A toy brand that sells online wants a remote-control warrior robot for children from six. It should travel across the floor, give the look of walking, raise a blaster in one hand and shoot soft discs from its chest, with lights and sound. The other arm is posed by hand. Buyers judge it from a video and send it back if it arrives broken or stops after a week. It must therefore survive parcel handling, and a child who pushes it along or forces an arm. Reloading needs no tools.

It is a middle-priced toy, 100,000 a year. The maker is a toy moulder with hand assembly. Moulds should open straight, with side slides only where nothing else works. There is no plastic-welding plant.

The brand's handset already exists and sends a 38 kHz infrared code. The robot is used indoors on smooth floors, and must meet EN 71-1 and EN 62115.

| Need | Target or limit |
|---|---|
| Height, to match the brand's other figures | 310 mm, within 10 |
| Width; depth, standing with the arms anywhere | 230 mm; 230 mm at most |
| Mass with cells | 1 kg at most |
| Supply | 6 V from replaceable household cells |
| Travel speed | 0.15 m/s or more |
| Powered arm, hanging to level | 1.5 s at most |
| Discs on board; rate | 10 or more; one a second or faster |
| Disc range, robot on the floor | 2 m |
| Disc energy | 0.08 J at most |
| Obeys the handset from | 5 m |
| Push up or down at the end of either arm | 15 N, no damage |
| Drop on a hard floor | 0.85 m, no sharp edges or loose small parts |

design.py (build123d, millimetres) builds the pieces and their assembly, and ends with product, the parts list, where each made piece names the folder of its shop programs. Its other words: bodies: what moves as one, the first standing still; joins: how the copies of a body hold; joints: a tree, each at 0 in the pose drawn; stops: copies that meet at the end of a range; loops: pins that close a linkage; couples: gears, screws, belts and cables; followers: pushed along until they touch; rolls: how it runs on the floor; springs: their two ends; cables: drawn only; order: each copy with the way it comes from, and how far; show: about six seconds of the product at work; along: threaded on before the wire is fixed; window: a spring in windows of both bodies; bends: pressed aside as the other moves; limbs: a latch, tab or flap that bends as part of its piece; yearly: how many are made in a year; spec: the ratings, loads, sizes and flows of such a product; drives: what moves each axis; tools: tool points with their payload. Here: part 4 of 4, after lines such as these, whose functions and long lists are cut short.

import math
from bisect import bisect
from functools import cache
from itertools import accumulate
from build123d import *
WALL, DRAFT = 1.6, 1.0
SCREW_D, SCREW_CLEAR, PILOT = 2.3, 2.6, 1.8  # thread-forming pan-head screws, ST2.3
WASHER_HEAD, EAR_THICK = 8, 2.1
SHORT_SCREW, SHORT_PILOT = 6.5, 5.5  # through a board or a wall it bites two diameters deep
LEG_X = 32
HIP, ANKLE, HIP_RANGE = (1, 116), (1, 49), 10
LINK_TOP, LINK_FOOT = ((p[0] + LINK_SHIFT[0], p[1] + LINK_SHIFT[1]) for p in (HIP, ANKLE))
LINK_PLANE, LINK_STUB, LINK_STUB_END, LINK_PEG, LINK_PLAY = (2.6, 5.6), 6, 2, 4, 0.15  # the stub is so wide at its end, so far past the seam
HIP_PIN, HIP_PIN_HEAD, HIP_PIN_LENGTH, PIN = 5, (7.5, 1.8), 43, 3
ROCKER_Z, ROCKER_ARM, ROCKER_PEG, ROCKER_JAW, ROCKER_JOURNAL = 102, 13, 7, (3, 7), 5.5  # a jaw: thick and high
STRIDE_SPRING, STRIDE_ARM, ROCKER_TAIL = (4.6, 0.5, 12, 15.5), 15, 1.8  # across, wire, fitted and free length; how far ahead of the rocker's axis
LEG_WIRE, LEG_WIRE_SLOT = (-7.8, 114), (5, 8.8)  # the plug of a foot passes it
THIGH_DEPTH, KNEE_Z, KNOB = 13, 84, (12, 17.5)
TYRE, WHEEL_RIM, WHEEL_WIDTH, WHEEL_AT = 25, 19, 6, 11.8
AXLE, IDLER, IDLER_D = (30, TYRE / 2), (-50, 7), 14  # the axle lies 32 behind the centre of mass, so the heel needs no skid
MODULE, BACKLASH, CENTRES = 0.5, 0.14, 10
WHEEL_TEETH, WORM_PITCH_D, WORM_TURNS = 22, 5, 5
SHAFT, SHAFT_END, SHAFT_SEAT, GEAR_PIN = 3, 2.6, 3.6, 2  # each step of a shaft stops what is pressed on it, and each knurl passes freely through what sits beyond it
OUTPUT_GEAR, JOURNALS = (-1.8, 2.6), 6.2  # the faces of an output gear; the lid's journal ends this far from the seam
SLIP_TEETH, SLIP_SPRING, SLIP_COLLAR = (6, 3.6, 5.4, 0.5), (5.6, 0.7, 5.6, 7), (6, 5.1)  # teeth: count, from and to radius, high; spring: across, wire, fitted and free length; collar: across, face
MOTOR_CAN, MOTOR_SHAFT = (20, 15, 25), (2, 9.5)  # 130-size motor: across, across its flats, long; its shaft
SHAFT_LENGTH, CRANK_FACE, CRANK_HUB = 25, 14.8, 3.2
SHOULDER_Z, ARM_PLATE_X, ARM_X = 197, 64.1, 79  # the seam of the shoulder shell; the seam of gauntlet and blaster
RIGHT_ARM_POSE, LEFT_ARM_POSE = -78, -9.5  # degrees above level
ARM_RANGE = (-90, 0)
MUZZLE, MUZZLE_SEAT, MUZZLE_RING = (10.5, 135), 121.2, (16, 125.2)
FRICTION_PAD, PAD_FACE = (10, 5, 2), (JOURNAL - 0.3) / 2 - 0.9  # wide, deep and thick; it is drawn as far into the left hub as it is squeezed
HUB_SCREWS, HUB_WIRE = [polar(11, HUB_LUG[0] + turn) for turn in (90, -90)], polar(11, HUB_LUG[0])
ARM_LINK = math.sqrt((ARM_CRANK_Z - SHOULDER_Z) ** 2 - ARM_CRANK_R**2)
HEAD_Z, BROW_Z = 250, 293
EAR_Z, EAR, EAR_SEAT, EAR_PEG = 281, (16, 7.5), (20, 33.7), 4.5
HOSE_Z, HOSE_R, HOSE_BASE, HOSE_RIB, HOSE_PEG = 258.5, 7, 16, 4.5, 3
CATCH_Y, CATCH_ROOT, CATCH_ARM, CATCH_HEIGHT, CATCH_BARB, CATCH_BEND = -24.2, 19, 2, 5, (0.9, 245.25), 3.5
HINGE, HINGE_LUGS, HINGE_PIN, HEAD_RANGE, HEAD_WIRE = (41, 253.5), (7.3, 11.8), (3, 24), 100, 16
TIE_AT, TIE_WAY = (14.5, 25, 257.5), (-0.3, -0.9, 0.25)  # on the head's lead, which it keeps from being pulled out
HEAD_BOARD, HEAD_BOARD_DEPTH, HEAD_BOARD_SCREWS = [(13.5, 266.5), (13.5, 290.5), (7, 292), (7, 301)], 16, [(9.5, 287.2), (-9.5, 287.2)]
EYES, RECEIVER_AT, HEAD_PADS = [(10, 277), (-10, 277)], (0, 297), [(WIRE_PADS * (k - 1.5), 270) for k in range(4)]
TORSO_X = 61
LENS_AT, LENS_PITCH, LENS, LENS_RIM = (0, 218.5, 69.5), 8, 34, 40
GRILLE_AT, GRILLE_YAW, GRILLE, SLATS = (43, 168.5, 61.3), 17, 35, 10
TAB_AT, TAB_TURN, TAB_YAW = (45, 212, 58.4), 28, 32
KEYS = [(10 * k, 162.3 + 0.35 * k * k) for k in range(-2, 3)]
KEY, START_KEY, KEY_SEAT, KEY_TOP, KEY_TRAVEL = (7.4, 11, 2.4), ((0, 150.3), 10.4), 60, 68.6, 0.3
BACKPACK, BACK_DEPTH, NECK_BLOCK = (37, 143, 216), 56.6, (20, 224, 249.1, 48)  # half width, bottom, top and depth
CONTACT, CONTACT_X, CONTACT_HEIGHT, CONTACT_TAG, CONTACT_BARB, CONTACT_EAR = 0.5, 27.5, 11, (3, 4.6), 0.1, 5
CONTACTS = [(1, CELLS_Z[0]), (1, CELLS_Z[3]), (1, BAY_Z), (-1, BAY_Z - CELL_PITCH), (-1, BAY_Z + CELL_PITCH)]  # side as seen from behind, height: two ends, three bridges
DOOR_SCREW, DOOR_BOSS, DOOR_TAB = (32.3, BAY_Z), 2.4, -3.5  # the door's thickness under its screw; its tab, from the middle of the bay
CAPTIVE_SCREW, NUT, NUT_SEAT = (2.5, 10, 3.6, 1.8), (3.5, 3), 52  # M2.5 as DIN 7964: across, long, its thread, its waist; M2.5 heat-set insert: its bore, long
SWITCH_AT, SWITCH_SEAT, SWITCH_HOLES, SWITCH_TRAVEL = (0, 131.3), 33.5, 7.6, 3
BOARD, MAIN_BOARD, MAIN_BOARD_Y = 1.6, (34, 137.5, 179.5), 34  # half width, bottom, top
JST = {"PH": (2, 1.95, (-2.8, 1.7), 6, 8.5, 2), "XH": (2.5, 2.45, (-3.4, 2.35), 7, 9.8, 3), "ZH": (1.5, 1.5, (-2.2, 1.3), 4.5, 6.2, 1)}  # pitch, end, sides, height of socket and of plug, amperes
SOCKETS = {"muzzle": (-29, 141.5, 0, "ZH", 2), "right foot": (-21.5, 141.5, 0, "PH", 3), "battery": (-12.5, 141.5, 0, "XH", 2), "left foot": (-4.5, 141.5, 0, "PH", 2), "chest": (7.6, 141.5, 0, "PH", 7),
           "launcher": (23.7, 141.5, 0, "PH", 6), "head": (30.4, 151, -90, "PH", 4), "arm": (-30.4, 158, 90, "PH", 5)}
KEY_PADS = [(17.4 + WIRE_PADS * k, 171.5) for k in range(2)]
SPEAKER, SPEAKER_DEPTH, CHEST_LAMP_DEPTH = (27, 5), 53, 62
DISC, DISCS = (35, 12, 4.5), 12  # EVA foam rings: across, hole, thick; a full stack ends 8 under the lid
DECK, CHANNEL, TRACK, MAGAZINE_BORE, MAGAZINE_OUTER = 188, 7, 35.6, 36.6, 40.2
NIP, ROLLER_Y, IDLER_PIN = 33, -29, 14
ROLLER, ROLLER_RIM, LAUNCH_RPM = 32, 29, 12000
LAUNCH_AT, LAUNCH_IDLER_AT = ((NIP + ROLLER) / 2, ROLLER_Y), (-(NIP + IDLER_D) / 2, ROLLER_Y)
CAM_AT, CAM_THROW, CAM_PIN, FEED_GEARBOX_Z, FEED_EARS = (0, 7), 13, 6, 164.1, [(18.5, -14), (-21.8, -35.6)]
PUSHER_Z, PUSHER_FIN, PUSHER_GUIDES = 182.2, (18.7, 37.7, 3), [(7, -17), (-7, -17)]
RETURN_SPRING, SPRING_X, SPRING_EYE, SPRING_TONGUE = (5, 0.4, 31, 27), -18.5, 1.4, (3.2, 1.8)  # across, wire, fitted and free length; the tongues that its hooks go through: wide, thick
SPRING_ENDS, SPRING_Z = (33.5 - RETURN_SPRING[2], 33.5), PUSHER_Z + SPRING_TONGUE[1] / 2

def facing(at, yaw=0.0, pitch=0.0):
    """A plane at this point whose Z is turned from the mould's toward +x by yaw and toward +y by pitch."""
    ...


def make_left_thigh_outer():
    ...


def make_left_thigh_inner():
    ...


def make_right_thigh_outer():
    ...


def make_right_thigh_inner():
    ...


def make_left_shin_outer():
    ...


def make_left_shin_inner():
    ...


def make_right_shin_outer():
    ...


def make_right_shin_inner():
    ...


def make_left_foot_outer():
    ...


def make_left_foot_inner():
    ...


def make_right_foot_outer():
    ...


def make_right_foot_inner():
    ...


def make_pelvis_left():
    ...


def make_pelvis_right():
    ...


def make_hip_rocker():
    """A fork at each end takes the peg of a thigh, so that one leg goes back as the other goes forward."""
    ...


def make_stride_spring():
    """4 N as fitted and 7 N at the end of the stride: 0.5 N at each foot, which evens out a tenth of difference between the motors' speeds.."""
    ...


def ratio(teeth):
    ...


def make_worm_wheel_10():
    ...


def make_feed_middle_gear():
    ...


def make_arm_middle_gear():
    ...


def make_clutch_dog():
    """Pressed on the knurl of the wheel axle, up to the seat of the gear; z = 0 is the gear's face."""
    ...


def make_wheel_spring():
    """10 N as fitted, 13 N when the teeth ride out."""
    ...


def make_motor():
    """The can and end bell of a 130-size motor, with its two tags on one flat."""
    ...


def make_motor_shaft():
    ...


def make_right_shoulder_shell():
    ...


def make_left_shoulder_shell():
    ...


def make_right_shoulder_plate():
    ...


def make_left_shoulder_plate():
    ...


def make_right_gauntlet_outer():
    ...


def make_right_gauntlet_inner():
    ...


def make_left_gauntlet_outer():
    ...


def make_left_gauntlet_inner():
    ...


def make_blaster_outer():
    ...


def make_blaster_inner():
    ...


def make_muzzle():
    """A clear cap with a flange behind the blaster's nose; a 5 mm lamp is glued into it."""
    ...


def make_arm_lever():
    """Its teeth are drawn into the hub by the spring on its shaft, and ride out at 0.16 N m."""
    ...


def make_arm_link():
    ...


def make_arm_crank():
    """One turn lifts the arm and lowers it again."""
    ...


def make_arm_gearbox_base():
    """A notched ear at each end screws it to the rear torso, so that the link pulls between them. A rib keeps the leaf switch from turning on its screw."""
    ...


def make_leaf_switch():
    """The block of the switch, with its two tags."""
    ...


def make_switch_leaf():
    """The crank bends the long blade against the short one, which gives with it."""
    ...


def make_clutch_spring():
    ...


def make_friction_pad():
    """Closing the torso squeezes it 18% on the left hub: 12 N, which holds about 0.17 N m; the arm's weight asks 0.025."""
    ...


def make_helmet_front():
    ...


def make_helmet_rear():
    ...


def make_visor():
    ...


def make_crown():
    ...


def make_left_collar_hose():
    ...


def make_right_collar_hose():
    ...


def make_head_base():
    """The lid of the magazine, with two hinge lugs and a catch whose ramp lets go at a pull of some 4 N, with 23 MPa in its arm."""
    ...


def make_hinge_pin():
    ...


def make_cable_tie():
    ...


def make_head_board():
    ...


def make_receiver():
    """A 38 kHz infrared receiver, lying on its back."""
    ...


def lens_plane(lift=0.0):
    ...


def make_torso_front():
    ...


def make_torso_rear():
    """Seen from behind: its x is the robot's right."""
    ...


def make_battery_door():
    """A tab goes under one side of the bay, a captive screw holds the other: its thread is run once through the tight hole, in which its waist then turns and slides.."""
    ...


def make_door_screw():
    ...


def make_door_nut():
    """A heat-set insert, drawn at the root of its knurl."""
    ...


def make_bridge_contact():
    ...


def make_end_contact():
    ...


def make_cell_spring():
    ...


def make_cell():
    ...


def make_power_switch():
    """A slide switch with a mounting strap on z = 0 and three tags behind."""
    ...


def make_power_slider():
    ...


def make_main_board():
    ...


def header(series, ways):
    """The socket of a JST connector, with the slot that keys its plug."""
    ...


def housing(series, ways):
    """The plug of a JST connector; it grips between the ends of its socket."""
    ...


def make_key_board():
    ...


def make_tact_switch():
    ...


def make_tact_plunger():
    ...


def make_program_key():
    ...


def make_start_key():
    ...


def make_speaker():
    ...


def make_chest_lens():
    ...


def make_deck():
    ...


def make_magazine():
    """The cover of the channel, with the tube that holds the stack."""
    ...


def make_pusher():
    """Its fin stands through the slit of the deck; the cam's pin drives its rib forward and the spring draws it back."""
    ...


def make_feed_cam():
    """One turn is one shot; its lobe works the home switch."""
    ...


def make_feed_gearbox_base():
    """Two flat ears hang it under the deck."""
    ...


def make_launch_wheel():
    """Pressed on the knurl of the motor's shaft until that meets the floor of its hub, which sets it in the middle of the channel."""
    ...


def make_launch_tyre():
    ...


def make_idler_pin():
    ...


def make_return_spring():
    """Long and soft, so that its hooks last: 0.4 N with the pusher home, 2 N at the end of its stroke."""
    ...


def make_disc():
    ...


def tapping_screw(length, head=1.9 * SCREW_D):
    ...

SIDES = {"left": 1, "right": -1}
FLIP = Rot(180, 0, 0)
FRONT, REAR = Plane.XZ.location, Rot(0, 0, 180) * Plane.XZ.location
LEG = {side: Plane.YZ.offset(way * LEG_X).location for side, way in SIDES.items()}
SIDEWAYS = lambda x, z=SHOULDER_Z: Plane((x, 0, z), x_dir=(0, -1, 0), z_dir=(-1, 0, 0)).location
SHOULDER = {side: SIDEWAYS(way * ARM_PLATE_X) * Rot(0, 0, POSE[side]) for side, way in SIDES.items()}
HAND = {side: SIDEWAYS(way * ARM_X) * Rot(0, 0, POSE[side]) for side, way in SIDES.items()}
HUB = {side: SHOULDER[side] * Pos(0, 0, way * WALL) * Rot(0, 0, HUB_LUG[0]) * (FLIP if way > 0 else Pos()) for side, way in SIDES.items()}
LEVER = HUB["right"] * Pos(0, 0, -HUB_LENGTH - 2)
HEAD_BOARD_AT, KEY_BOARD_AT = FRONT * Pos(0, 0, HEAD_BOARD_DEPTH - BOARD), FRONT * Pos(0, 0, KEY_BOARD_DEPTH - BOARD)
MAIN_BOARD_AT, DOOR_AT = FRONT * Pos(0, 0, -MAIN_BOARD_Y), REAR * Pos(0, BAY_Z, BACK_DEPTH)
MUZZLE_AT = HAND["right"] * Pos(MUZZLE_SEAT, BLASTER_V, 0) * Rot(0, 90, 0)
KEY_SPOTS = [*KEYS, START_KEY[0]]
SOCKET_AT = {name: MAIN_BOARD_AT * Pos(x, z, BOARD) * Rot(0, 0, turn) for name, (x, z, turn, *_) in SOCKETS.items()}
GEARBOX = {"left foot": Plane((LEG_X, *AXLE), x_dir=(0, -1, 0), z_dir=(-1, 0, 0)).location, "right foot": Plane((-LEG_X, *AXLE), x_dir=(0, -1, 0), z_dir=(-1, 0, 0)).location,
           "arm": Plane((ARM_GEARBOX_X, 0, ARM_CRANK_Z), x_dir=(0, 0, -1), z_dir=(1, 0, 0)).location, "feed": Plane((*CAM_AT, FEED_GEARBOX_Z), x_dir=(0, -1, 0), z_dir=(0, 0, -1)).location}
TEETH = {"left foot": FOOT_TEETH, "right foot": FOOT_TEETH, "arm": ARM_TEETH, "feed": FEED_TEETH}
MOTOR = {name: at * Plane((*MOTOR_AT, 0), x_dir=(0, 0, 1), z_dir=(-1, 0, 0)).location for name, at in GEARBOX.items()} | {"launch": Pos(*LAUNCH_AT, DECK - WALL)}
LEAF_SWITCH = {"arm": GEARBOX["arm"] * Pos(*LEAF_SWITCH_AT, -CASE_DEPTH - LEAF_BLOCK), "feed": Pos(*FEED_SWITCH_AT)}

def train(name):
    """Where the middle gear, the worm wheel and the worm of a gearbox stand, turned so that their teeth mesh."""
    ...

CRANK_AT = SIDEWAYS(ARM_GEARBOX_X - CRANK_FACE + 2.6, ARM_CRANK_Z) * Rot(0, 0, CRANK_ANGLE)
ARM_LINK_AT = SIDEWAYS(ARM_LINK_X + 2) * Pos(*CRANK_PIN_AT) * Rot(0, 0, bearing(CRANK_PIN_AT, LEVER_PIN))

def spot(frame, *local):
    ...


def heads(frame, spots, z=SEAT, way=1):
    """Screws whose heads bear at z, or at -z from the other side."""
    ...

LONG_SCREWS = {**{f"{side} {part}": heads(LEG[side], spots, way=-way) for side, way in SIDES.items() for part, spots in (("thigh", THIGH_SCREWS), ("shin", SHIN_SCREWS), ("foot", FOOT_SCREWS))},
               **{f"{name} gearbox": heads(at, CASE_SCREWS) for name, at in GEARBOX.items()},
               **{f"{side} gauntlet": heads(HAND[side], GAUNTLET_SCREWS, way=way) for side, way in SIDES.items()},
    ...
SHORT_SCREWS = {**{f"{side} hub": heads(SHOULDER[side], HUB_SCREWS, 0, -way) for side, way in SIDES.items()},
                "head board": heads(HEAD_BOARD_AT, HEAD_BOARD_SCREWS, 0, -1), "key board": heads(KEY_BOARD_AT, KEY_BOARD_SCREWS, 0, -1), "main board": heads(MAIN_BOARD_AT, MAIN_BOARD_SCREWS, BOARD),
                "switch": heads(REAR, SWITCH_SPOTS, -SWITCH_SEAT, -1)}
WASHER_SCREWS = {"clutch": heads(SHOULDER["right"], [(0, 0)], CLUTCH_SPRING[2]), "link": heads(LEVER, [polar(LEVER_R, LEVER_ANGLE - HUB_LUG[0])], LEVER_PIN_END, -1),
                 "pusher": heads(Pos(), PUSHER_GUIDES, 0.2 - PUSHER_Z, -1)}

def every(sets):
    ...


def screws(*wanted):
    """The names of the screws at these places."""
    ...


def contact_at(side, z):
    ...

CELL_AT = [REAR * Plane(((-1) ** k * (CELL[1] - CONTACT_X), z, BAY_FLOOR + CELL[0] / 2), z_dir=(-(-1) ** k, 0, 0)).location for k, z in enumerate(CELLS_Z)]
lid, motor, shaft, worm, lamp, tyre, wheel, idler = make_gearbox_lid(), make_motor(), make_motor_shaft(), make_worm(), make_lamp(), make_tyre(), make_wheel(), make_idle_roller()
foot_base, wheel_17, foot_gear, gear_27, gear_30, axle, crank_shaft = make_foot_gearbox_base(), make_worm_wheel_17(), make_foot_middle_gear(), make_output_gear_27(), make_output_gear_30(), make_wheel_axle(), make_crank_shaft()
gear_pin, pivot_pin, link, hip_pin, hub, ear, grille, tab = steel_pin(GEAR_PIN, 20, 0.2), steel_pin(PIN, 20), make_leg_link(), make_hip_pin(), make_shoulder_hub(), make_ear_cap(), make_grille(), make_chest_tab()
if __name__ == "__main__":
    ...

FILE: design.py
    key, tact, plunger, cell, cell_spring, bridge, end_contact, disc = make_program_key(), make_tact_switch(), make_tact_plunger(), make_cell(), make_cell_spring(), make_bridge_contact(), make_end_contact(), make_disc()
    long_screw, short_screw, washer_screw = tapping_screw(8), tapping_screw(SHORT_SCREW), tapping_screw(5, WASHER_HEAD)
    dog, wheel_spring, leaf_switch, leaf, feet = make_clutch_dog(), make_wheel_spring(), make_leaf_switch(), make_switch_leaf(), ["left foot", "right foot"]
    socket, plug = (lambda name, part=part: SOCKET_AT[name] * part(*SOCKETS[name][3:]) for part in (header, housing))
    wheels = [GEARBOX[name] * Pos(0, 0, way * (WHEEL_AT + WHEEL_WIDTH / 2)) for name in feet for way in (1, -1)]
    launch_wheel = Pos(*LAUNCH_AT, DECK + CHANNEL / 2)
    assembly = Compound(children=[
        FRONT * make_torso_front(),  # Torso front-1
        REAR * make_torso_rear(),  # Torso rear-1
        FRONT * lens_plane(-1).location * make_chest_lens(),  # Chest lens-1
        *[FRONT * facing((way * GRILLE_AT[0], *GRILLE_AT[1:]), way * GRILLE_YAW).location * grille for way in (1, -1)],  # Grille
        *[FRONT * Pos(way * TAB_AT[0], *TAB_AT[1:]) * Rot(0, 0, 90 - way * (90 - TAB_TURN)) * Rot(0, TAB_YAW, 0) * tab for way in (1, -1)],  # Chest tab
        *[FRONT * Pos(*at, KEY_SEAT - 1) * key for at in KEYS],  # Program key
        FRONT * Pos(*START_KEY[0], KEY_SEAT - 1) * make_start_key(),  # Start key-1
        KEY_BOARD_AT * make_key_board(),  # Key board-1
        *[KEY_BOARD_AT * Pos(*at, BOARD) * tact for at in KEY_SPOTS],  # Tact switch
        *[KEY_BOARD_AT * Pos(*at, BOARD) * plunger for at in KEY_SPOTS],  # Tact plunger
        FRONT * Pos(-GRILLE_AT[0], GRILLE_AT[1], SPEAKER_DEPTH) * make_speaker(),  # Speaker-1
        FRONT * Pos(*LENS_AT[:2], CHEST_LAMP_DEPTH) * lamp,  # Lamp-1
        MUZZLE_AT * Pos(0, 0, -2.2) * lamp,  # Lamp-2
        *[HEAD_BOARD_AT * Pos(*at, BOARD + 4) * lamp for at in EYES],  # Lamp
        MAIN_BOARD_AT * make_main_board(),  # Main board-1
        socket("battery"),  # Battery socket-1
        plug("battery"),  # Battery plug-1
        socket("muzzle"),  # Muzzle socket-1
        plug("muzzle"),  # Muzzle plug-1
        socket("left foot"),  # Socket 2-1
        plug("left foot"),  # Plug 2-1
        socket("right foot"),  # Socket 3-1
        plug("right foot"),  # Plug 3-1
        socket("head"),  # Socket 4-1
        plug("head"),  # Plug 4-1
        socket("arm"),  # Socket 5-1
        plug("arm"),  # Plug 5-1
        socket("launcher"),  # Socket 6-1
        plug("launcher"),  # Plug 6-1
        socket("chest"),  # Socket 7-1
        plug("chest"),  # Plug 7-1
        DOOR_AT * make_battery_door(),  # Battery door-1
        REAR * Pos(*DOOR_SCREW, BACK_DEPTH + DOOR_BOSS) * make_door_screw(),  # Door screw-1
        REAR * Pos(*DOOR_SCREW, NUT_SEAT - NUT[1]) * FLIP * make_door_nut(),  # Door nut-1
        *[contact_at(*place) * end_contact for place in CONTACTS[:2]],  # End contact
        *[contact_at(*place) * bridge for place in CONTACTS[2:]],  # Bridge contact
        *[at * cell for at in CELL_AT],  # Cell
        *[at * FLIP * cell_spring for at in CELL_AT],  # Cell spring
        REAR * Pos(*SWITCH_AT, SWITCH_SEAT) * make_power_switch(),  # Power switch-1
        REAR * Pos(SWITCH_AT[0] - SWITCH_TRAVEL / 2, SWITCH_AT[1], SWITCH_SEAT) * make_power_slider(),  # Power slider-1
        Pos(0, 0, DECK) * make_deck(),  # Deck-1
        Pos(0, 0, DECK) * make_magazine(),  # Magazine-1
        Pos(0, 0, PUSHER_Z) * make_pusher(),  # Pusher-1
        Pos(*CAM_AT, FEED_GEARBOX_Z + CRANK_FACE - 2.6) * Rot(0, 0, 90) * make_feed_cam(),  # Feed cam-1
        Pos(SPRING_X, SPRING_ENDS[0], SPRING_Z) * Rot(-90, 0, 0) * make_return_spring(),  # Return spring-1
        launch_wheel * make_launch_wheel(),  # Launch wheel-1
        launch_wheel * make_launch_tyre(),  # Launch tyre-1
        MOTOR["launch"] * make_motor(),  # Launch motor-1
        MOTOR["launch"] * make_motor_shaft(),  # Launch motor shaft-1
        Pos(*LAUNCH_IDLER_AT, DECK + CHANNEL + WALL - IDLER_PIN) * make_idler_pin(),  # Idler pin-1
        *[Pos(0, 0, DECK + k * DISC[2]) * disc for k in range(DISCS)],  # Disc
        FRONT * make_helmet_front(),  # Helmet front-1
        REAR * make_helmet_rear(),  # Helmet rear-1
        FRONT * make_visor(),  # Visor-1
        Pos(0, 0, BROW_Z - 2) * make_crown(),  # Crown-1
        *[Pos(way * EAR_SEAT[1], 0, EAR_Z) * Rot(0, way * 90, 0) * ear for way in (1, -1)],  # Ear cap
        Plane.YZ.offset(HOSE_BASE).location * make_left_collar_hose(),  # Left collar hose-1
        Plane.YZ.offset(-HOSE_BASE).location * make_right_collar_hose(),  # Right collar hose-1
        Pos(0, 0, HEAD_Z) * make_head_base(),  # Head base-1
        Pos(-HINGE_PIN[1] / 2, *HINGE) * Rot(0, 90, 0) * make_hinge_pin(),  # Hinge pin-1
        Plane(TIE_AT, x_dir=Vector(0, 0, 1).cross(Vector(TIE_WAY)), z_dir=TIE_WAY).location * make_cable_tie(),  # Cable tie-1
        HEAD_BOARD_AT * make_head_board(),  # Head board-1
        HEAD_BOARD_AT * Pos(*RECEIVER_AT, BOARD) * make_receiver(),  # Receiver-1
        SHOULDER["left"] * make_left_shoulder_shell(),  # Left shoulder shell-1
        SHOULDER["left"] * make_left_shoulder_plate(),  # Left shoulder plate-1
        HAND["left"] * make_left_gauntlet_outer(),  # Left gauntlet outer-1
        HAND["left"] * make_left_gauntlet_inner(),  # Left gauntlet inner-1
        SHOULDER["right"] * make_right_shoulder_shell(),  # Right shoulder shell-1
        SHOULDER["right"] * make_right_shoulder_plate(),  # Right shoulder plate-1
        HAND["right"] * make_right_gauntlet_outer(),  # Right gauntlet outer-1
        HAND["right"] * make_right_gauntlet_inner(),  # Right gauntlet inner-1
        *[at * hub for at in HUB.values()],  # Shoulder hub
        SIDEWAYS(TORSO_X + 0.2) * Rot(0, 0, -90) * Pos(0, -PAD_FACE) * make_friction_pad(),  # Friction pad-1
        HAND["right"] * make_blaster_outer(),  # Blaster outer-1
        HAND["right"] * make_blaster_inner(),  # Blaster inner-1
        MUZZLE_AT * make_muzzle(),  # Muzzle-1
        LEVER * make_arm_lever(),  # Arm lever-1
        SHOULDER["right"] * make_clutch_spring(),  # Clutch spring-1
        ARM_LINK_AT * make_arm_link(),  # Arm link-1
        CRANK_AT * make_arm_crank(),  # Arm crank-1
        *[at * leaf_switch for at in LEAF_SWITCH.values()],  # Leaf switch
        *[at * leaf for at in LEAF_SWITCH.values()],  # Switch leaf
        Plane.YZ.location * make_pelvis_left(),  # Pelvis left-1
        Plane.YZ.location * make_pelvis_right(),  # Pelvis right-1
        Pos(0, HIP[0], ROCKER_Z) * make_hip_rocker(),  # Hip rocker-1
        Pos(-STRIDE_SPRING[2] / 2, HIP[0] - STRIDE_ARM, ROCKER_Z) * Rot(0, 90, 0) * make_stride_spring(),  # Stride spring-1
        LEG["left"] * make_left_thigh_outer(),  # Left thigh outer-1
        LEG["left"] * make_left_thigh_inner(),  # Left thigh inner-1
        LEG["left"] * make_left_shin_outer(),  # Left shin outer-1
        LEG["left"] * make_left_shin_inner(),  # Left shin inner-1
        LEG["left"] * make_left_foot_outer(),  # Left foot outer-1
        LEG["left"] * make_left_foot_inner(),  # Left foot inner-1
        LEG["right"] * make_right_thigh_outer(),  # Right thigh outer-1
        LEG["right"] * make_right_thigh_inner(),  # Right thigh inner-1
        LEG["right"] * make_right_shin_outer(),  # Right shin outer-1
        LEG["right"] * make_right_shin_inner(),  # Right shin inner-1
        LEG["right"] * make_right_foot_outer(),  # Right foot outer-1
        LEG["right"] * make_right_foot_inner(),  # Right foot inner-1
        *[LEG[side] * Pos(*LINK_FOOT, -way * LINK_PLANE[1]) * Rot(0, 90 - 90 * way, 0) * link for side, way in SIDES.items()],  # Leg link
        *[heads(LEG[side], [HIP], KNOB[1] - 1.85, way)[0] * hip_pin for side, way in SIDES.items()],  # Hip pin
        *[LEG[side] * Pos(*at, -10) * pivot_pin for at in (ANKLE, IDLER) for side in SIDES],  # Pivot pin
        *[at * idler for at in (*(LEG[side] * Pos(*IDLER) for side in SIDES), Pos(*LAUNCH_IDLER_AT, DECK + CHANNEL / 2))],  # Idle roller
        *[at * wheel for at in wheels],  # Wheel
        *[at * tyre for at in wheels],  # Tyre
        *[GEARBOX[name] * foot_base for name in feet],  # Foot gearbox base
        GEARBOX["arm"] * make_arm_gearbox_base(),  # Arm gearbox base-1
        GEARBOX["feed"] * make_feed_gearbox_base(),  # Feed gearbox base-1
        *[at * lid for at in GEARBOX.values()],  # Gearbox lid
        *[MOTOR[name] * motor for name in GEARBOX],  # Motor
        *[MOTOR[name] * shaft for name in GEARBOX],  # Motor shaft
        *[train(name)[2] * worm for name in GEARBOX],  # Worm
        *[train(name)[1] * wheel_17 for name in (*feet, "feed")],  # Worm wheel 17
        train("arm")[1] * make_worm_wheel_10(),  # Worm wheel 10-1
        *[train(name)[0] * foot_gear for name in feet],  # Foot middle gear
        train("arm")[0] * make_arm_middle_gear(),  # Arm middle gear-1
        train("feed")[0] * make_feed_middle_gear(),  # Feed middle gear-1
        *[GEARBOX[name] * gear_27 for name in feet],  # Output gear 27
        *[GEARBOX[name] * Pos(0, 0, OUTPUT_GEAR[0]) * dog for name in feet],  # Clutch dog
        *[GEARBOX[name] * Pos(0, 0, SLIP_COLLAR[1] - SLIP_SPRING[2]) * wheel_spring for name in feet],  # Wheel spring
        *[GEARBOX[name] * gear_30 for name in ("arm", "feed")],  # Output gear 30
        *[GEARBOX[name] * axle for name in feet],  # Wheel axle
        *[GEARBOX[name] * crank_shaft for name in ("arm", "feed")],  # Crank shaft
        *[at * Pos(k * CENTRES, 0, -10) * gear_pin for at in GEARBOX.values() for k in (1, 2)],  # Gear pin
        *[at * long_screw for at in every(LONG_SCREWS)],  # Long screw
        *[at * short_screw for at in every(SHORT_SCREWS)],  # Short screw
        *[at * washer_screw for at in every(WASHER_SCREWS)],  # Washer screw
    ])

# ---------------------------------------------------------------- the product

SILVER, DARK, BLUE, WHITE = "silver paint", "#3a302a plastic", "#1450dc plastic", "white plastic"
HALVES = lambda side, *parts: [f"{side.title()} {part} {half}" for part in parts for half in ("outer", "inner")]
MOULDED = {("ABS", SILVER): ["Torso front", "Torso rear", "Grille", "Battery door", "Helmet front", "Helmet rear", "Ear cap", "Head base", "Blaster outer", "Blaster inner", "Pelvis left", "Pelvis right",
                             *(f"{side.title()} shoulder {part}" for side in SIDES for part in ("shell", "plate")), *(name for side in SIDES for name in HALVES(side, "shin", "foot"))],
           ("ABS", DARK): [name for side in SIDES for name in HALVES(side, "thigh", "gauntlet")],
           ("ABS", BLUE): ["Chest tab", "Left collar hose", "Right collar hose"], ("ABS", "#1466b4 plastic"): ["Program key", "Start key"],
           ("PC", BLUE): ["Chest lens", "Crown", "Muzzle"], ("PC", "#1c1c78 plastic"): ["Visor"],
           ("ABS", "black plastic"): ["Deck", "Magazine"], ("ABS", "light grey plastic"): ["Foot gearbox base", "Arm gearbox base", "Feed gearbox base", "Gearbox lid", "Wheel", "Launch wheel"],
           ("acetal (POM)", WHITE): ["Pusher", "Feed cam", "Shoulder hub", "Arm lever", "Arm link", "Arm crank", "Hip rocker", "Leg link", "Idle roller", "Worm", "Worm wheel 17", "Worm wheel 10",
                                     "Foot middle gear", "Arm middle gear", "Feed middle gear", "Output gear 27", "Output gear 30", "Clutch dog"],
           ("TPE", "black rubber"): ["Tyre"], ("rubber", "black rubber"): ["Launch tyre", "Friction pad"], ("foam", "#f0c020 plastic"): ["Disc"],
           ("cold-heading steel C10C", "nickel"): ["Hinge pin", "Idler pin", "Wheel axle", "Crank shaft"], ("cold-heading steel C10C", "blackened steel"): ["Hip pin"],
           ("phosphor bronze", "nickel"): ["Bridge contact", "End contact"], ("spring steel", "steel"): ["Clutch spring", "Return spring", "Wheel spring", "Stride spring"], ("spring steel", "nickel"): ["Cell spring"], ("FR4", "green plastic"): ["Main board", "Key board", "Head board"]}
motor_name = lambda watts, rpm: f"130-size brushed DC motor 6 V {watts} W, {rpm} rpm, with knurled shaft and 100 nF suppressor"
MOTOR_RPM, MOTOR_RATED, MOTOR_STALL = 8000, 0.0012, 0.004  # N m at the shaft
LAUNCH_RATED, GEARING_EFFICIENCY = 0.001, 0.35  # a greased worm gives 0.38, each spur stage 0.96
MOTOR_AMPS, LAUNCH_AMPS, SHUNT = (0.35, 1.2), (0.3, 1.8), 0.36  # rated and stalled; ohms under each bridge
CURRENT_LIMIT = 0.2 / SHUNT  # the drivers chop at 0.2 V
at_limit = lambda rated, amps: rated + (MOTOR_STALL - rated) * (CURRENT_LIMIT - amps[0]) / (amps[1] - amps[0])
connector = lambda part, name: f"{part} {SOCKETS[name][4]}" if SOCKETS[name][3] == "PH" else f"{name.title()} {part.lower()}"
BOUGHT = {**{name + part: {"bought": unit, "material": "steel", "finish": finish, "grams": grams} for name, unit in (("Motor", motor_name(2, MOTOR_RPM)), ("Launch motor", motor_name(2.5, LAUNCH_RPM)))
             for part, finish, grams in (("", "zinc steel", 16), (" shaft", "steel", 0.9))},
          "Cell": {"bought": "CELL AA", "grams": 23}, "Lamp": {"bought": "LED 5", "finish": "blue plastic"},  # 470 nm, which the blue lenses pass
          "Speaker": {"bought": "loudspeaker 27 mm 8 ohm 0.25 W", "material": "steel", "finish": "black plastic", "grams": 5},
          "Receiver": {"bought": "infrared receiver module TSOP38238 38 kHz 3.3 V", "material": "PC", "finish": "black plastic", "grams": 0.4},
          "Cable tie": {"bought": "cable tie 2.5 x 100", "material": "PA6", "finish": WHITE, "grams": 0.1},
          "Leaf switch": {"bought": "leaf switch 6 V 0.1 A", "material": "PA6", "finish": "black plastic", "grams": 0.35},
          "Switch leaf": {"bought": "leaf switch 6 V 0.1 A", "material": "phosphor bronze", "finish": "brass", "grams": 0.08, "flexible": True},
          **{name: {"bought": "tact switch 6 x 6 x 5, 12 V 50 mA, with its own return dome", "material": "PA6", "finish": "black plastic", "grams": grams} for name, grams in (("Tact switch", 0.2), ("Tact plunger", 0.05))},
          **{name: {"bought": "slide switch with detent, 6 V 3 A", "material": "steel", "finish": "black plastic", "grams": grams} for name, grams in (("Power switch", 1), ("Power slider", 0.2))},
          **{connector(part, name): {"bought": f"JST {series} {ways}-way {part.lower()}, {JST[series][5]} A", "material": "PA6", "finish": WHITE, "grams": round(0.03 * JST[series][0] * ways, 2)}
             for part in ("Socket", "Plug") for name, (*_, series, ways) in SOCKETS.items()},
          "Door nut": {"bought": f"INSERT M{CAPTIVE_SCREW[0]}x{NUT[1]}"},
          "Door screw": {"bought": f"captive pan-head screw with waisted shank, M{CAPTIVE_SCREW[0]} x {CAPTIVE_SCREW[1]}", "material": "steel", "finish": "nickel", "grams": 0.5,
                         "threads": [{"male": True, "d": CAPTIVE_SCREW[0], "pitch": 0.45, "from": [0, 0, CAPTIVE_SCREW[2] - CAPTIVE_SCREW[1]], "to": [0, 0, -CAPTIVE_SCREW[1]]}]},
          "Gear pin": {"bought": f"ISO2338 {GEAR_PIN}x20"}, "Pivot pin": {"bought": f"ISO2338 {PIN}x20"},
          "Long screw": {"bought": "TAPPING 2.3x8"}, "Short screw": {"bought": f"TAPPING 2.3x{SHORT_SCREW}"},
          "Washer screw": {"bought": "thread-forming screw 2.3 x 5 with washer head", "material": "steel", "finish": "nickel", "grams": 0.4, "threads": [{"male": True, "d": SCREW_D, "pitch": -1.035, "from": [0, 0, 0], "to": [0, 0, -5]}]}}

X, Y, Z = [1, 0, 0], [0, 1, 0], [0, 0, 1]
back = lambda way: [-v for v in way]
first = lambda *pieces: [f"{name}-1" for name in pieces]
axis = lambda frame: list(Plane(frame).z_dir)

# The copies in each gearbox: base, worm wheel, middle gear, output gear, output shaft.
DRIVES = {"left foot": ("Foot gearbox base-1", "Worm wheel 17-1", "Foot middle gear-1", "Output gear 27-1", "Wheel axle-1"), "right foot": ("Foot gearbox base-2", "Worm wheel 17-2", "Foot middle gear-2", "Output gear 27-2", "Wheel axle-2"),
          "arm": ("Arm gearbox base-1", "Worm wheel 10-1", "Arm middle gear-1", "Output gear 30-1", "Crank shaft-1"), "feed": ("Feed gearbox base-1", "Worm wheel 17-3", "Feed middle gear-1", "Output gear 30-2", "Crank shaft-2")}
OUTPUT = {"left foot": "left wheels", "right foot": "right wheels", "arm": "arm crank", "feed": "feed cam"}


def hinge(name, on, moves, at, way, **more):
    return {"name": name, "type": "hinge", "on": on, "moves": moves, "at": list(at), "axis": way, **more}


def slide(name, moves, at, way, ends, **more):
    return {"name": name, "type": "slide", "on": "torso", "moves": moves, "at": list(at), "axis": way, "range": ends, **more}


def put(copies, way=None, travel=30, **more):
    copies = [copies] if isinstance(copies, str) else copies
    return {"put": copies, **({"from": way, "travel": travel} if way else {}), **more}


def group(name, *steps):
    return {"group": name, "steps": list(steps)}


bodies = {"torso": [], "head": [*first("Helmet front", "Helmet rear", "Visor", "Crown", "Left collar hose", "Right collar hose", "Head base", "Head board", "Receiver", "Cable tie"), "Ear cap-1", "Ear cap-2", "Lamp-3", "Lamp-4", *screws("helmet", "head board")],
          "left arm": [*first("Left shoulder shell", "Left shoulder plate", *HALVES("left", "gauntlet"), "Shoulder hub"), *screws("left gauntlet", "left shoulder", "left hub")],
          "right arm": [*first("Right shoulder shell", "Right shoulder plate", *HALVES("right", "gauntlet"), "Blaster outer", "Blaster inner", "Muzzle", "Arm lever", "Clutch spring"), "Shoulder hub-2", "Lamp-2",
                        *screws("right gauntlet", "right shoulder", "right hub", "blaster", "clutch", "link")],
          "arm link": ["Arm link-1"], "hip rocker": ["Hip rocker-1"], "pusher": ["Pusher-1"], "disc": ["Disc-1"], "stack": [f"Disc-{k}" for k in range(2, DISCS + 1)],
          "launch roller": first("Launch wheel", "Launch tyre", "Launch motor shaft"), "launch idler": ["Idle roller-3"],
          "power slider": ["Power slider-1"]}
stroke, DISC_FLIGHT = 2 * CAM_THROW, 150
joints = [hinge("head", "torso", "head", (0, *HINGE), back(X), range=[0, HEAD_RANGE], after={"head catch": CATCH_BEND}),
          hinge("left shoulder", "torso", "left arm", (ARM_PLATE_X - 4, 0, SHOULDER_Z), back(X), range=[end - LEFT_ARM_POSE for end in ARM_RANGE], holds_by=["Friction pad-1", "Shoulder hub-1"]),
          hinge("right shoulder", "torso", "right arm", (4 - ARM_PLATE_X, 0, SHOULDER_Z), back(X), range=[end - RIGHT_ARM_POSE for end in ARM_RANGE]),
          hinge("arm link", "arm crank", "arm link", spot(ARM_LINK_AT, 0, 0, 1), back(X)),
          hinge("hip rocker", "torso", "hip rocker", (0, HIP[0], ROCKER_Z), Z, range=[-12, 12]),
          slide("pusher", "pusher", (0, PUSHER_FIN[0], DECK), back(Y), [0, stroke]),
          slide("disc", "disc", (0, 0, DECK), back(Y), [0, DISC_FLIGHT], comes_out=True),
          slide("stack", "stack", (0, 0, DECK + DISC[2]), Z, [-DISC[2], 0], lifts_off=True),
          hinge("launch roller", "torso", "launch roller", (*LAUNCH_AT, DECK), Z), hinge("launch idler", "torso", "launch idler", (*LAUNCH_IDLER_AT, DECK + CHANNEL / 2), Z),
          slide("power", "power slider", (0, SWITCH_SEAT, SWITCH_AT[1]), back(X), [0, SWITCH_TRAVEL], holds_by=["Power slider-1", "Power switch-1"])]
joins = [*([name, "Torso front-1", "glue"] for name in ("Chest lens-1", "Grille-1", "Grille-2", "Chest tab-1", "Chest tab-2", "Speaker-1", "Lamp-1")), ["Lamp-2", "Muzzle-1", "glue"],
         *([name, "Helmet front-1", "glue"] for name in ("Visor-1", "Ear cap-1", "Ear cap-2", "Left collar hose-1", "Right collar hose-1")), *([name, "Head board-1", "solder"] for name in ("Lamp-3", "Lamp-4", "Receiver-1")),
         *([name, "Torso rear-1", "press"] for name in ("End contact-1", "End contact-2", "Bridge contact-1", "Bridge contact-2", "Bridge contact-3", "Hinge pin-1", "Door nut-1")),
         *([f"Cell spring-{k + 1}", plate, "solder"] for k, plate in enumerate(("End contact-1", "Bridge contact-2", "Bridge contact-1", "Bridge contact-3"))),
         ["Friction pad-1", "Torso rear-1", "glue"], ["Launch motor-1", "Deck-1", "press"], ["Launch motor-1", "Deck-1", "snap"], ["Idler pin-1", "Deck-1", "press"], ["Launch wheel-1", "Launch motor shaft-1", "press"], ["Launch tyre-1", "Launch wheel-1", "glue"],
         ["Arm crank-1", "Crank shaft-1", "press"], ["Feed cam-1", "Crank shaft-2", "press"]]
sockets, plugs = (lambda *names, part=part: first(*(connector(part, name) for name in names)) for part in ("Socket", "Plug"))
joins += [*([name, "Main board-1", "solder"] for name in sockets(*SOCKETS)), *([*mates, "press"] for mates in zip(plugs(*SOCKETS), sockets(*SOCKETS))), *([f"Disc-{k + 1}", f"Disc-{k}", "rests"] for k in range(2, DISCS))]
couples, drives, order = [], [], []
stops = [{"joint": "head", "at": 0, "between": ["Head base-1", "Magazine-1"]}, {"joint": "head", "at": HEAD_RANGE, "between": ["Head base-1", "Torso rear-1"]},
         {"joint": "stack", "at": -DISC[2], "between": ["Disc-2", "Deck-1"]},
         *({"joint": "left shoulder", "at": end - LEFT_ARM_POSE, "between": ["Shoulder hub-1", "Torso rear-1"]} for end in ARM_RANGE),
         *({"joint": "power", "at": end, "between": ["Power slider-1", "Power switch-1"]} for end in (0, SWITCH_TRAVEL))]
loops = [{"between": ["arm link", "right arm"], "at": spot(ARM_LINK_AT, ARM_LINK, 0, 1), "axis": X}]

for k, (at, cap) in enumerate(zip(KEY_SPOTS, [*(f"Program key-{n + 1}" for n in range(len(KEYS))), "Start key-1"]), 1):
    bodies[f"key {k}"] = [cap, f"Tact plunger-{k}"]
    joints.append(slide(f"key {k}", f"key {k}", spot(FRONT, *at, KEY_SEAT), Y, [0, KEY_TRAVEL]))
    joins.append([f"Tact switch-{k}", "Key board-1", "solder"])
    stops += [{"joint": f"key {k}", "at": 0, "between": [cap, "Torso front-1"]}, {"joint": f"key {k}", "at": KEY_TRAVEL, "between": [f"Tact plunger-{k}", f"Tact switch-{k}"]}]

# The hips have no motor: each foot pulls its leg along, the rocker keeps the body upright between them, and its spring brings them together again.
for k, (side, way) in enumerate(SIDES.items(), 1):
    x, out, foot = way * LEG_X, [way, 0, 0], f"{side} foot"
    bodies |= {f"{side} leg": [*first(*HALVES(side, "thigh", "shin")), f"Pivot pin-{k}", *screws(f"{side} thigh", f"{side} shin")], f"{side} link": [f"Leg link-{k}"],
               foot: [*first(*HALVES(side, "foot")), f"Pivot pin-{k + 2}", *screws(foot)], f"{side} idler": [f"Idle roller-{k}"]}
    swing = [-HIP_RANGE, HIP_RANGE]
    joints += [hinge(f"{side} hip", "torso", f"{side} leg", (x, *HIP), X, range=swing, holds_by="load"), hinge(f"{side} ankle", f"{side} leg", foot, (x, *ANKLE), X, range=swing),
               hinge(f"{side} link", "torso", f"{side} link", (x, *LINK_TOP), X, range=swing), hinge(f"{side} idler", foot, f"{side} idler", (x, *IDLER), X)]
    loops.append({"between": [f"{side} link", foot], "at": [x, *LINK_FOOT], "axis": X})
    stops += [{"joint": f"{side} hip", "at": end, "between": [f"{side.title()} thigh inner-1", f"Pelvis {side}-1"]} for end in swing]
    joins += [[f"Hip pin-{k}", f"Pelvis {side}-1", "press"], *([f"{a}-{n}", b, "press"] for n in (2 * k - 1, 2 * k) for a, b in (("Wheel", f"Wheel axle-{k}"), ("Tyre", f"Wheel-{n}")))]
rocking = (HIP[1] - ROCKER_Z) / ROCKER_ARM
couples += [{"follows": "hip rocker", "drive": "left hip", "ratio": rocking, "between": ["Hip rocker-1", "Left thigh inner-1"]},
            {"follows": "right hip", "drive": "hip rocker", "ratio": -1 / rocking, "between": ["Right thigh inner-1", "Hip rocker-1"]}]

# The speeds are those at full voltage, the peaks those at the current limit; the controller slows the arm to 90 degrees a second, and starts and reverses the feet over 0.2 s.
for k, (name, (base, worm_gear, middle, output, spindle)) in enumerate(DRIVES.items(), 1):
    at, (z1, z2, z3, z4), on, up = GEARBOX[name], TEETH[name], name if "foot" in name else "torso", axis(GEARBOX[name])
    pins, wheels = [f"Gear pin-{2 * k - 1}", f"Gear pin-{2 * k}"], [f"{piece}-{n}" for piece in ("Wheel", "Tyre") for n in (2 * k - 1, 2 * k)]
    on_spindle = [f"Wheel spring-{k}", output, f"Clutch dog-{k}"] if "foot" in name else [output]
    bodies[on] += [base, f"Gearbox lid-{k}", f"Motor-{k}", *pins, *screws(f"{name} gearbox")]
    bodies |= {OUTPUT[name]: [spindle, *on_spindle, *{"arm": ["Arm crank-1"], "feed": ["Feed cam-1"]}.get(name, wheels)], f"{name} middle gear": [middle], f"{name} worm wheel": [worm_gear], f"{name} rotor": [f"Motor shaft-{k}", f"Worm-{k}"]}
    joints += [*(hinge(body, on, body, spot(at, n * CENTRES, 0, 0), up) for n, body in enumerate((OUTPUT[name], f"{name} middle gear", f"{name} worm wheel"))), hinge(f"{name} rotor", on, f"{name} rotor", MOTOR[name].position, axis(MOTOR[name]))]
    couples += [{"follows": f"{name} middle gear", "drive": OUTPUT[name], "ratio": -z4 / z3, "between": [middle, output]}, {"follows": f"{name} worm wheel", "drive": f"{name} middle gear", "ratio": -z2 / z1, "between": [worm_gear, middle]},
                {"follows": f"{name} rotor", "drive": f"{name} worm wheel", "ratio": -WHEEL_TEETH, "between": [f"Worm-{k}", worm_gear]}]
    joins += [[on_spindle[-1], spindle, "press"], [f"Worm-{k}", f"Motor shaft-{k}", "press"]]
    gain = ratio(TEETH[name])
    drives.append({"joint": OUTPUT[name], "by": [f"Motor-{k}", f"Motor shaft-{k}"], "rated": round(MOTOR_RATED * gain * GEARING_EFFICIENCY, 3), "peak": round(at_limit(MOTOR_RATED, MOTOR_AMPS) * gain * GEARING_EFFICIENCY, 3), "speed": round(6 * MOTOR_RPM / gain)})
    order += [group(f"{name} motor", put([f"Motor-{k}", f"Motor shaft-{k}"]), put(f"Worm-{k}", axis(MOTOR[name]), 15)), group(f"{name} output", put(spindle), *(put(copy, back(up)) for copy in on_spindle)),
              group(f"{name} gearbox", put(base), put(pins, up), put(f"@{name} output", up, 40), put(worm_gear, up), put(middle, up), put(f"@{name} motor", up), put(f"Gearbox lid-{k}", up), put(screws(f"{name} gearbox"), up))]
drives.append({"joint": "launch roller", "by": ["Launch motor-1", "Launch motor shaft-1"], "rated": LAUNCH_RATED, "peak": round(at_limit(LAUNCH_RATED, LAUNCH_AMPS), 4), "speed": 6 * LAUNCH_RPM})

for k, (side, way) in enumerate(SIDES.items(), 1):
    out, (thigh, thigh_in, shin, shin_in, foot, foot_in) = [way, 0, 0], first(*HALVES(side, "thigh", "shin", "foot"))
    order += [*(group(f"wheel {n}", put(f"Wheel-{n}"), put(f"Tyre-{n}", X, 10)) for n in (2 * k - 1, 2 * k)),
              group(f"{side} drive", put(f"@{side} foot gearbox"), put(f"@wheel {2 * k - 1}", back(X), 15), put(f"@wheel {2 * k}", X, 15)),
              group(f"{side} leg", put(shin), put(thigh, back(out)), put(f"Pivot pin-{k}", back(out)), put(f"@{side} drive", back(out), 60), put(f"Leg link-{k}", back(out)), put(thigh_in, back(out)), put(shin_in, back(out)),
                    put(screws(f"{side} thigh", f"{side} shin"), back(out)), put(foot, out, 40), put(f"Pivot pin-{k + 2}", back(out)), put(f"Idle roller-{k}", back(out)), put(foot_in, back(out), 40),
                    put(screws(f"{side} foot"), back(out))),
              group(f"{side} hip", put(f"Pelvis {side}-1"), put(f"@{side} leg", out, 50), put(f"Hip pin-{k}", out, 50))]
# Every lead comes finished with its plug, which passes the slots of thigh, pelvis, hub and neck while their shells lie open. The chest is plugged in lying beside the back, and its lead folds into the belly.
order += [group("rocker", put("Hip rocker-1"), put("Stride spring-1", Z, 10)), group("legs", put("@right hip"), put("@rocker", X), put("@left hip", X, 40), put(screws("pelvis"), X)),
          group("muzzle", put("Muzzle-1"), put("Lamp-2", back(axis(MUZZLE_AT)), 15)),
          group("blaster", put("Blaster outer-1"), put("@muzzle", X), put("Blaster inner-1", X), put(screws("blaster"), X)),
          group("right gauntlet", put("Right gauntlet outer-1"), put("@blaster", X, 40), put("Right gauntlet inner-1", X), put(screws("right gauntlet"), X)),
          group("left gauntlet", put("Left gauntlet outer-1"), put("Left gauntlet inner-1", back(X)), put(screws("left gauntlet"), back(X))),
          group("right plate", put("Right shoulder plate-1"), put("Shoulder hub-2", X), put(screws("right hub"), back(X)), put("Arm lever-1", X), put("Clutch spring-1", back(X)), put(screws("clutch"), back(X))),
          group("left plate", put("Shoulder hub-1"), put("Left shoulder plate-1", X), put(screws("left hub"), X)),

          group("left arm", put("Left shoulder shell-1"), put("@left gauntlet", back(X), 45), put("@left plate", back(X)), put(screws("left shoulder"), back(X))),
          group("arm drive", put("@arm gearbox"), put(["Leaf switch-1", "Switch leaf-1"], back(X)), put(screws("arm switch"), back(X)), put("Arm crank-1", back(X))),
          group("right arm", put("Right shoulder shell-1"), put("@right gauntlet", X, 45), put("@right plate", X), put(screws("right shoulder"), X), put("Arm link-1", X), put(screws("link"), X), put("@arm drive", X)),
          group("launch wheel", put("Launch wheel-1"), put("Launch tyre-1", Z, 10)), group("feed drive", put("@feed gearbox"), put("Feed cam-1", Z)),
          group("launcher", put("Deck-1"), put(["Launch motor-1", "Launch motor shaft-1"], back(Z), 40), put("@launch wheel", Z), put("Idler pin-1", Z), put("Idle roller-3", Z), put("Pusher-1", back(Z)), put(screws("pusher"), back(Z)),
                put("Return spring-1", in_place="threaded"), put(["Leaf switch-2", "Switch leaf-2"], back(Z)), put(screws("feed switch"), back(Z)), put("@feed drive", back(Z), 40), put(screws("feed drive"), back(Z)), put("Magazine-1", Z), put(screws("magazine"), Z)),
          group("head board", put("Head board-1"), put(["Lamp-3", "Lamp-4", "Receiver-1"], back(Y), 15)),
          group("head", put("Helmet front-1"), put("Visor-1", Y, 45), put("Crown-1", Y, 60), put("@head board", path=[[0, HEAD_BOARD_DEPTH + 1.5, 0], [0, 0, -60]]), put(screws("head board"), Y), put("Head base-1", Y, 60), put("Cable tie-1", in_place="tied"), put("Helmet rear-1", Y, 60), put(screws("helmet"), Y),
                put(["Ear cap-1", "Left collar hose-1"], X), put(["Ear cap-2", "Right collar hose-1"], back(X))),
          group("main board", put("Main board-1"), put(sockets(*SOCKETS), back(Y), 10)),
          group("key board", put("Key board-1"), *(put([f"Tact switch-{k}", f"Tact plunger-{k}"], back(Y), 10) for k in range(1, 7))),
          group("chest", put("Torso front-1"), put(["Chest lens-1", "Grille-1", "Grille-2", "Chest tab-1", "Chest tab-2"], back(Y), 20), put(["Lamp-1", "Speaker-1", *(f"Program key-{k}" for k in range(1, 6))], Y, 75), put("Start key-1", Y, 75),
                put("@key board", Y, 70), put(screws("key board"), Y, 70)),
          *(group(f"contact {k + 1}", put(plate), put(f"Cell spring-{k + 1}", axis(CELL_AT[k]), 10)) for k, plate in enumerate(("End contact-1", "Bridge contact-2", "Bridge contact-1", "Bridge contact-3"))),
          put("Torso rear-1"), put(["Door nut-1", "Friction pad-1"], back(Y), 60), *(put(f"@contact {k}", Y) for k in range(1, 5)), put("End contact-2", Y), put(["Power switch-1", "Power slider-1"], back(Y), 70),
          put(screws("switch"), back(Y), 70), put("@main board", back(Y), 70), put(screws("main board"), back(Y), 70), put(plugs("battery"), back(Y), 70),
          put("@right arm", back(Y), 110), put(screws("arm drive"), back(Y), 70), put(plugs("arm", "muzzle"), back(Y), 130), put("@launcher", back(Y), 80), put(screws("deck"), back(Y), 110), put(plugs("launcher"), back(Y), 130),
          put("@left arm", back(Y), 110), put("@legs", back(Y), 70), put(plugs("left foot", "right foot"), back(Y), 130),
          *(put(f"Disc-{k + 1}", Z, 70) for k in range(DISCS)), put("@head", Z), put("Hinge pin-1", back(X), 40), put(plugs("head", "chest"), back(Y), 130),
          put("@chest", back(Y), 140), put(screws("belt"), back(Y), 60), put(screws("back"), Y, 90),
          put([f"Cell-{k}" for k in range(1, 5)], Y), put("Battery door-1", path=[[-2, 0, 0], [0, 20, 0]]), put("Door screw-1", Y)]

WIRE, SUPPLY_WIRE, PAIR_COLOURS = 0.9, 1.4, [("red", "black"), ("yellow", "blue"), ("white", "green")]  # 28 and 22 AWG


def wire(colour, stations, d=WIRE):
    """A wire through (body, point) stations; it passes each along the line between its neighbours."""
    points = [Vector(*at) for _, at in stations]
    steps = [(b - a).normalized() for a, b in zip(points, points[1:])]
    ways = [(a + b).normalized() for a, b in zip([steps[0], *steps], [*steps, steps[-1]])]
    return {"d": d, "finish": f"{colour} plastic", "through": [[body, list(at), list(way)] for (body, _), at, way in zip(stations, points, ways)]}


def via(body, *points, frame=Pos()):
    return [(body, spot(frame, *at)) for at in points]


def ends(body, frame, tags, way):
    """The last two stations of each core: it comes to its tag from this way."""
    return [via(body, Vector(*at) + Vector(*way), at, frame=frame) for at in tags]


def plug_ends(name):
    *_, series, ways = SOCKETS[name]
    pitch, _, sides, _, top, _ = JST[series]
    return ends("torso", SOCKET_AT[name], [(pitch * (k - (ways - 1) / 2), sum(sides) / 2, top) for k in range(ways)], (0, 0, 4))


def loom(name, trunk, *branches):
    """The pairs from one plug lie together along the trunk, and then each goes its own way: (its two ways of the plug, its route, its two tags)."""
    starts, wires = plug_ends(name), []
    for k, ((ways, route, tails), colours) in enumerate(zip(branches, PAIR_COLOURS)):
        side, cores, stations = Plane(SOCKET_AT[name]).x_dir, [[], []], [*trunk, *route]
        line = [Vector(*at) for _, at in (starts[ways[0]][0], *stations, tails[0][0])]
        for n, ((body, _), before, at, after) in enumerate(zip(stations, line, line[1:], line[2:])):
            way, row = (after - before).normalized(), (k - (len(branches) - 1) / 2) * (n < len(trunk))
            side = (side - way * side.dot(way)).normalized()
            for core, across in zip(cores, (-0.5, 0.5)):
                core.append((body, list(at + (side * across + way.cross(side) * row) * WIRE)))
        wires += [wire(colour, [*starts[pin][::-1], *core, *tail]) for colour, pin, core, tail in zip(colours, ways, cores, tails)]
    return wires


def motor_ends(name, body="torso", way=(0, 4, 0)):
    return ends(body, MOTOR[name], [(x, MOTOR_CAN[1] / 2 + 2.2, 2.5 - MOTOR_CAN[2]) for x in (4, -4)], way)


def lamp_ends(body, frame):
    return ends(body, frame, [(x, 0, -4) for x in (1.2, -1.2)], (0, 0, -4))


# Rail VM: four AA cells, 6 V, through 22 AWG wire, the slide switch (3 A), plug "battery" (3 A) and a 2.6 A resettable fuse. The arm and the launcher never run together, so it carries 2.5 A at most.
# Rail 3V3 (20 mA), for controller and receiver: a low-dropout regulator behind a diode and 220 uF of its own; it holds down to VM = 2.9 V. Rail VOICE (0.17 A): a second regulator, for the voice chip.
# Each motor hangs on a bridge of a DRV8833 (1.5 A), whose shunt limits it to 0.56 A: stalled, it takes 1.6 W, less than its rating, and is switched off after a second.
# Foot motors: plugs "left foot" and "right foot", through pelvis, hip and ankle; the controller reads their shunts. Launch motor: plug "launcher"; its shunt is read too.
# Arm and feed motors: plugs "arm" and "launcher", each with its leaf switch, an input that ends the turn or tells of a jam.
# Plug "chest": the speaker on the voice chip's bridge, the keys on an analogue input, and the chest lamp. The lamps take 16 mA each from VM through the sixth bridge, by plugs "chest", "muzzle" (through the right hub) and "head",
# which also carries the receiver's supply and signal past the hinge. There are no brakes or encoders
minus_tag, plus_tag = (spot(contact_at(*place), 0, 0.5 - CONTACT_TAG[1], 0) for place in CONTACTS[:2])
common, switched = ends("torso", REAR * Pos(*SWITCH_AT, SWITCH_SEAT), [(x, 0, -7.5) for x in (0, SWITCH_TRAVEL)], (0, 0, -4))
inside, eyes = lambda *points: via("torso", *points), ends("head", HEAD_BOARD_AT, [(*at, 0) for at in HEAD_PADS], (0, 0, -4))
cables = [wire("red", [*inside(plus_tag, (-28.5, 33, 200.5), (-32, 30.5, 193), (-34.5, 30, 184), (-36, 30, 172), (-37, 28.5, 161), (-33.5, 18, 149), (-26, 9, 141), (-16, 6, 136.5), (-6, 7, 132.5), (-0.5, 14, 131.5)), *common], SUPPLY_WIRE),
          wire("red", [*plug_ends("battery")[0][::-1], *inside((-12.5, 13, 138.5), (-8, 11, 134.5), (-3.8, 15.5, 132)), *switched], SUPPLY_WIRE),
          wire("black", [*plug_ends("battery")[1][::-1], *inside((-14, 13, 144), (-22, 11.5, 148.5), (-32, 13, 151.5), (-38.5, 21, 153), (-39, 31, 154.5), (-36, 36.5, 156), (-31, 37.5, 156.5), minus_tag)], SUPPLY_WIRE),
          *loom("arm", [], ((0, 1), inside((-31.5, 15.5, 155), (-35.5, 15.5, 156), (-36.5, 22, 160), (-36.5, 26.5, 167), (-36.8, 26, 174)), motor_ends("arm")),
                ((3, 4), inside((-32, 15, 161), (-38, 13.5, 160), (-45, 18, 161), (-48.5, 26, 168), (-48.5, 29, 180), (-49, 29, 195), (-50, 33, 205)), ends("torso", LEAF_SWITCH["arm"], [(x, 6, 1.7) for x in (2.5, -2.5)], (0, 4, 0)))),
          *loom("launcher", inside((24, 13, 143), (25, 7, 148)), ((4, 5), inside((30, 0, 156), (32, -8, 162)), motor_ends("launch")),
                ((0, 1), inside((16, -1, 150.5), (-8, -18, 150), (-22, -29, 151), (-28, -37, 155), (-28, -42, 161)), motor_ends("feed")),
                ((2, 3), inside((24, 6, 156), (22, 14, 164), (21.8, 23, 168)), ends("torso", LEAF_SWITCH["feed"], [(x, 5, 0.6) for x in (-2.5, 2.5)], (0, 0, -4)))),
          # The chest's lead is folded twice under the feed gearbox: it lets the chest lie 120 away.
          *loom("chest", inside((7, 13, 142.5), (0, 6.5, 145), (-20, 5, 145), (-28, -2, 145), (-20, -9, 145), (0, -9.5, 145), (22, -10, 145), (29, -17, 145), (22, -24, 145), (0, -25, 145), (-9, -30, 145)),
                ((0, 1), inside((-22, -35, 148), (-36, -41, 154)), ends("torso", FRONT * Pos(-GRILLE_AT[0], GRILLE_AT[1], SPEAKER_DEPTH), [(x, -9, -2.6) for x in (3, -3)], (0, 0, -3))),
                ((3, 4), inside((-7, -38, 146), (6, -40, 148), (16, -41, 154), (18, -42, 163)), ends("torso", KEY_BOARD_AT, [(*at, 0) for at in KEY_PADS], (0, -1.5, -5))),
                ((5, 6), inside((-19, -40, 148), (-31, -45.5, 159), (-34, -45.5, 175), (-35, -46, 190), (-31, -47, 204), (-10, -47, 216)), lamp_ends("torso", FRONT * Pos(*LENS_AT[:2], CHEST_LAMP_DEPTH)))),
          *loom("muzzle", [], ((0, 1), [*inside((-30, 15, 143), (-35, 8.5, 152), (-46, 10, 157), (-52, 19, 166), (-51, 23, 182), (-51, 21, 194), (-52, 14, 201)),
                                        *via("right arm", *((*HUB_WIRE, z) for z in (-8, -4, 1)), (-5, -11, 8), (10, -18, 13), frame=SHOULDER["right"]),
                                        *via("right arm", (30, -22, 0), (44, -23, 0), (60, -20, 0), (78, -20, 0), (86, -15, 0), (86.5, -6, 0), (86.5, 8, 0), (92, 20, 0), (105, 25, 0), frame=HAND["right"])],
                               lamp_ends("right arm", MUZZLE_AT * Pos(0, 0, -2.2)))),
          *loom("head", [*inside((31, 14, 152), (34, 11, 159), (36, 15, 171), (36, 20, 186), (34, 26, 205), (25, 28, 224), (17, 35, 237), (HEAD_WIRE, 41, 245), (HEAD_WIRE, 43, 251)),
                         *via("head", (HEAD_WIRE, 40, 256), (HEAD_WIRE, 33, 256.4), TIE_AT, (6, 8, 265))], ((0, 1), [], eyes[:2]), ((2, 3), [], eyes[2:]))]
for side, way in SIDES.items():
    on, (x, *_, ways) = lambda body, *points: via(body, *((way * x, y, z) for x, y, z in points)), SOCKETS[f"{side} foot"]
    route = [*inside((x + 1.5, 13, 139.5)), *on("torso", (7, 1, 137), (5, -6, 131), (5.5, LEG_WIRE[0], 122), (10, LEG_WIRE[0], 115.5), (17, *LEG_WIRE)),
             *on(f"{side} leg", (22, *LEG_WIRE), (31, -8, 112), (36, -13, 100), (36, -15, 84), (37, -16, 64), (37.5, -17, 50), (37.5, -18.5, 43)), *on(f"{side} foot", (35, -21, 37))]
    cables += loom(f"{side} foot", [], ((0, ways - 1), route, motor_ends(f"{side} foot", f"{side} foot", (0, 3, -1.2))))

product = {"name": "Remote-control disc-firing warrior robot", "yearly": 100000,
           "pieces": {**{name: {"folder": name.lower().replace(" ", "_"), "material": material, "finish": finish} for (material, finish), names in MOULDED.items() for name in names}, **BOUGHT},
           "bodies": bodies, "joins": joins, "joints": joints, "stops": stops, "loops": loops, "couples": couples, "drives": drives, "order": order, "cables": cables,
           "followers": [{"joint": "pusher", "between": ["Pusher-1", "Feed cam-1"], "toward": -1}, {"joint": "stack", "between": ["Disc-2", "Disc-1"], "toward": -1}],
           "limbs": [{"name": "head catch", "of": "Head base-1", "box": [[-3, CATCH_Y - 1.1, -8], [CATCH_ROOT - 1, CATCH_Y + CATCH_ARM + 0.3, CATCH_HEIGHT + 0.5]], "at": [CATCH_ROOT, CATCH_Y + CATCH_ARM / 2, 1], "axis": back(Z), "range": [0, CATCH_BEND]}],
           "bends": [["Switch leaf-1", "Arm crank-1"], ["Switch leaf-2", "Feed cam-1"],  # home switches: a lobe touches each once a turn, and the worm holds the shaft
                     ["Friction pad-1", "Shoulder hub-1"]],
           "springs": [{"copy": "Return spring-1", "from": ["torso", [SPRING_X, SPRING_ENDS[1], SPRING_Z]], "to": ["pusher", [SPRING_X, SPRING_ENDS[0], SPRING_Z]]},
                       {"copy": "Stride spring-1", "window": True, **{end: [body, [way * STRIDE_SPRING[2] / 2, HIP[0] - STRIDE_ARM, ROCKER_Z]] for end, body, way in (("from", "torso", -1), ("to", "hip rocker", 1))}}],
           "rolls": {"along": back(Y), "wheels": [["left wheels", "Tyre-1"], ["right wheels", "Tyre-3"], ["left idler", "Idle roller-1"], ["right idler", "Idle roller-2"]]},
           "tools": [{"on": "Muzzle-1", "at": spot(MUZZLE_AT, 0, 0, MUZZLE[1] - MUZZLE_SEAT), "payload_kg": 0}],
           "show": [{"move": {"left hip": 9, "roll": 30}, "seconds": 0.8}, {"move": {"left hip": -9, "roll": 70}, "seconds": 1}, {"move": {"left hip": 0, "roll": 100, "arm crank": 218}, "seconds": 1.2},
                    {"light": True, "move": {"feed cam": 180, "disc": -ROLLER_Y, "launch roller": 1440}, "seconds": 0.8},
                    {"move": {"feed cam": 360, "launch roller": 2160}, "seconds": 0.3}, {"move": {"disc": DISC_FLIGHT, "launch roller": 2880, "launch idler": -800}, "seconds": 0.4},
                    {"move": {"head catch": CATCH_BEND}, "seconds": 0.2}, {"move": {"head": HEAD_RANGE, "left shoulder": -45}, "seconds": 1.2}],
           "spec": {"size": [200, None, 310], "grams": 850, "volts": 6}}
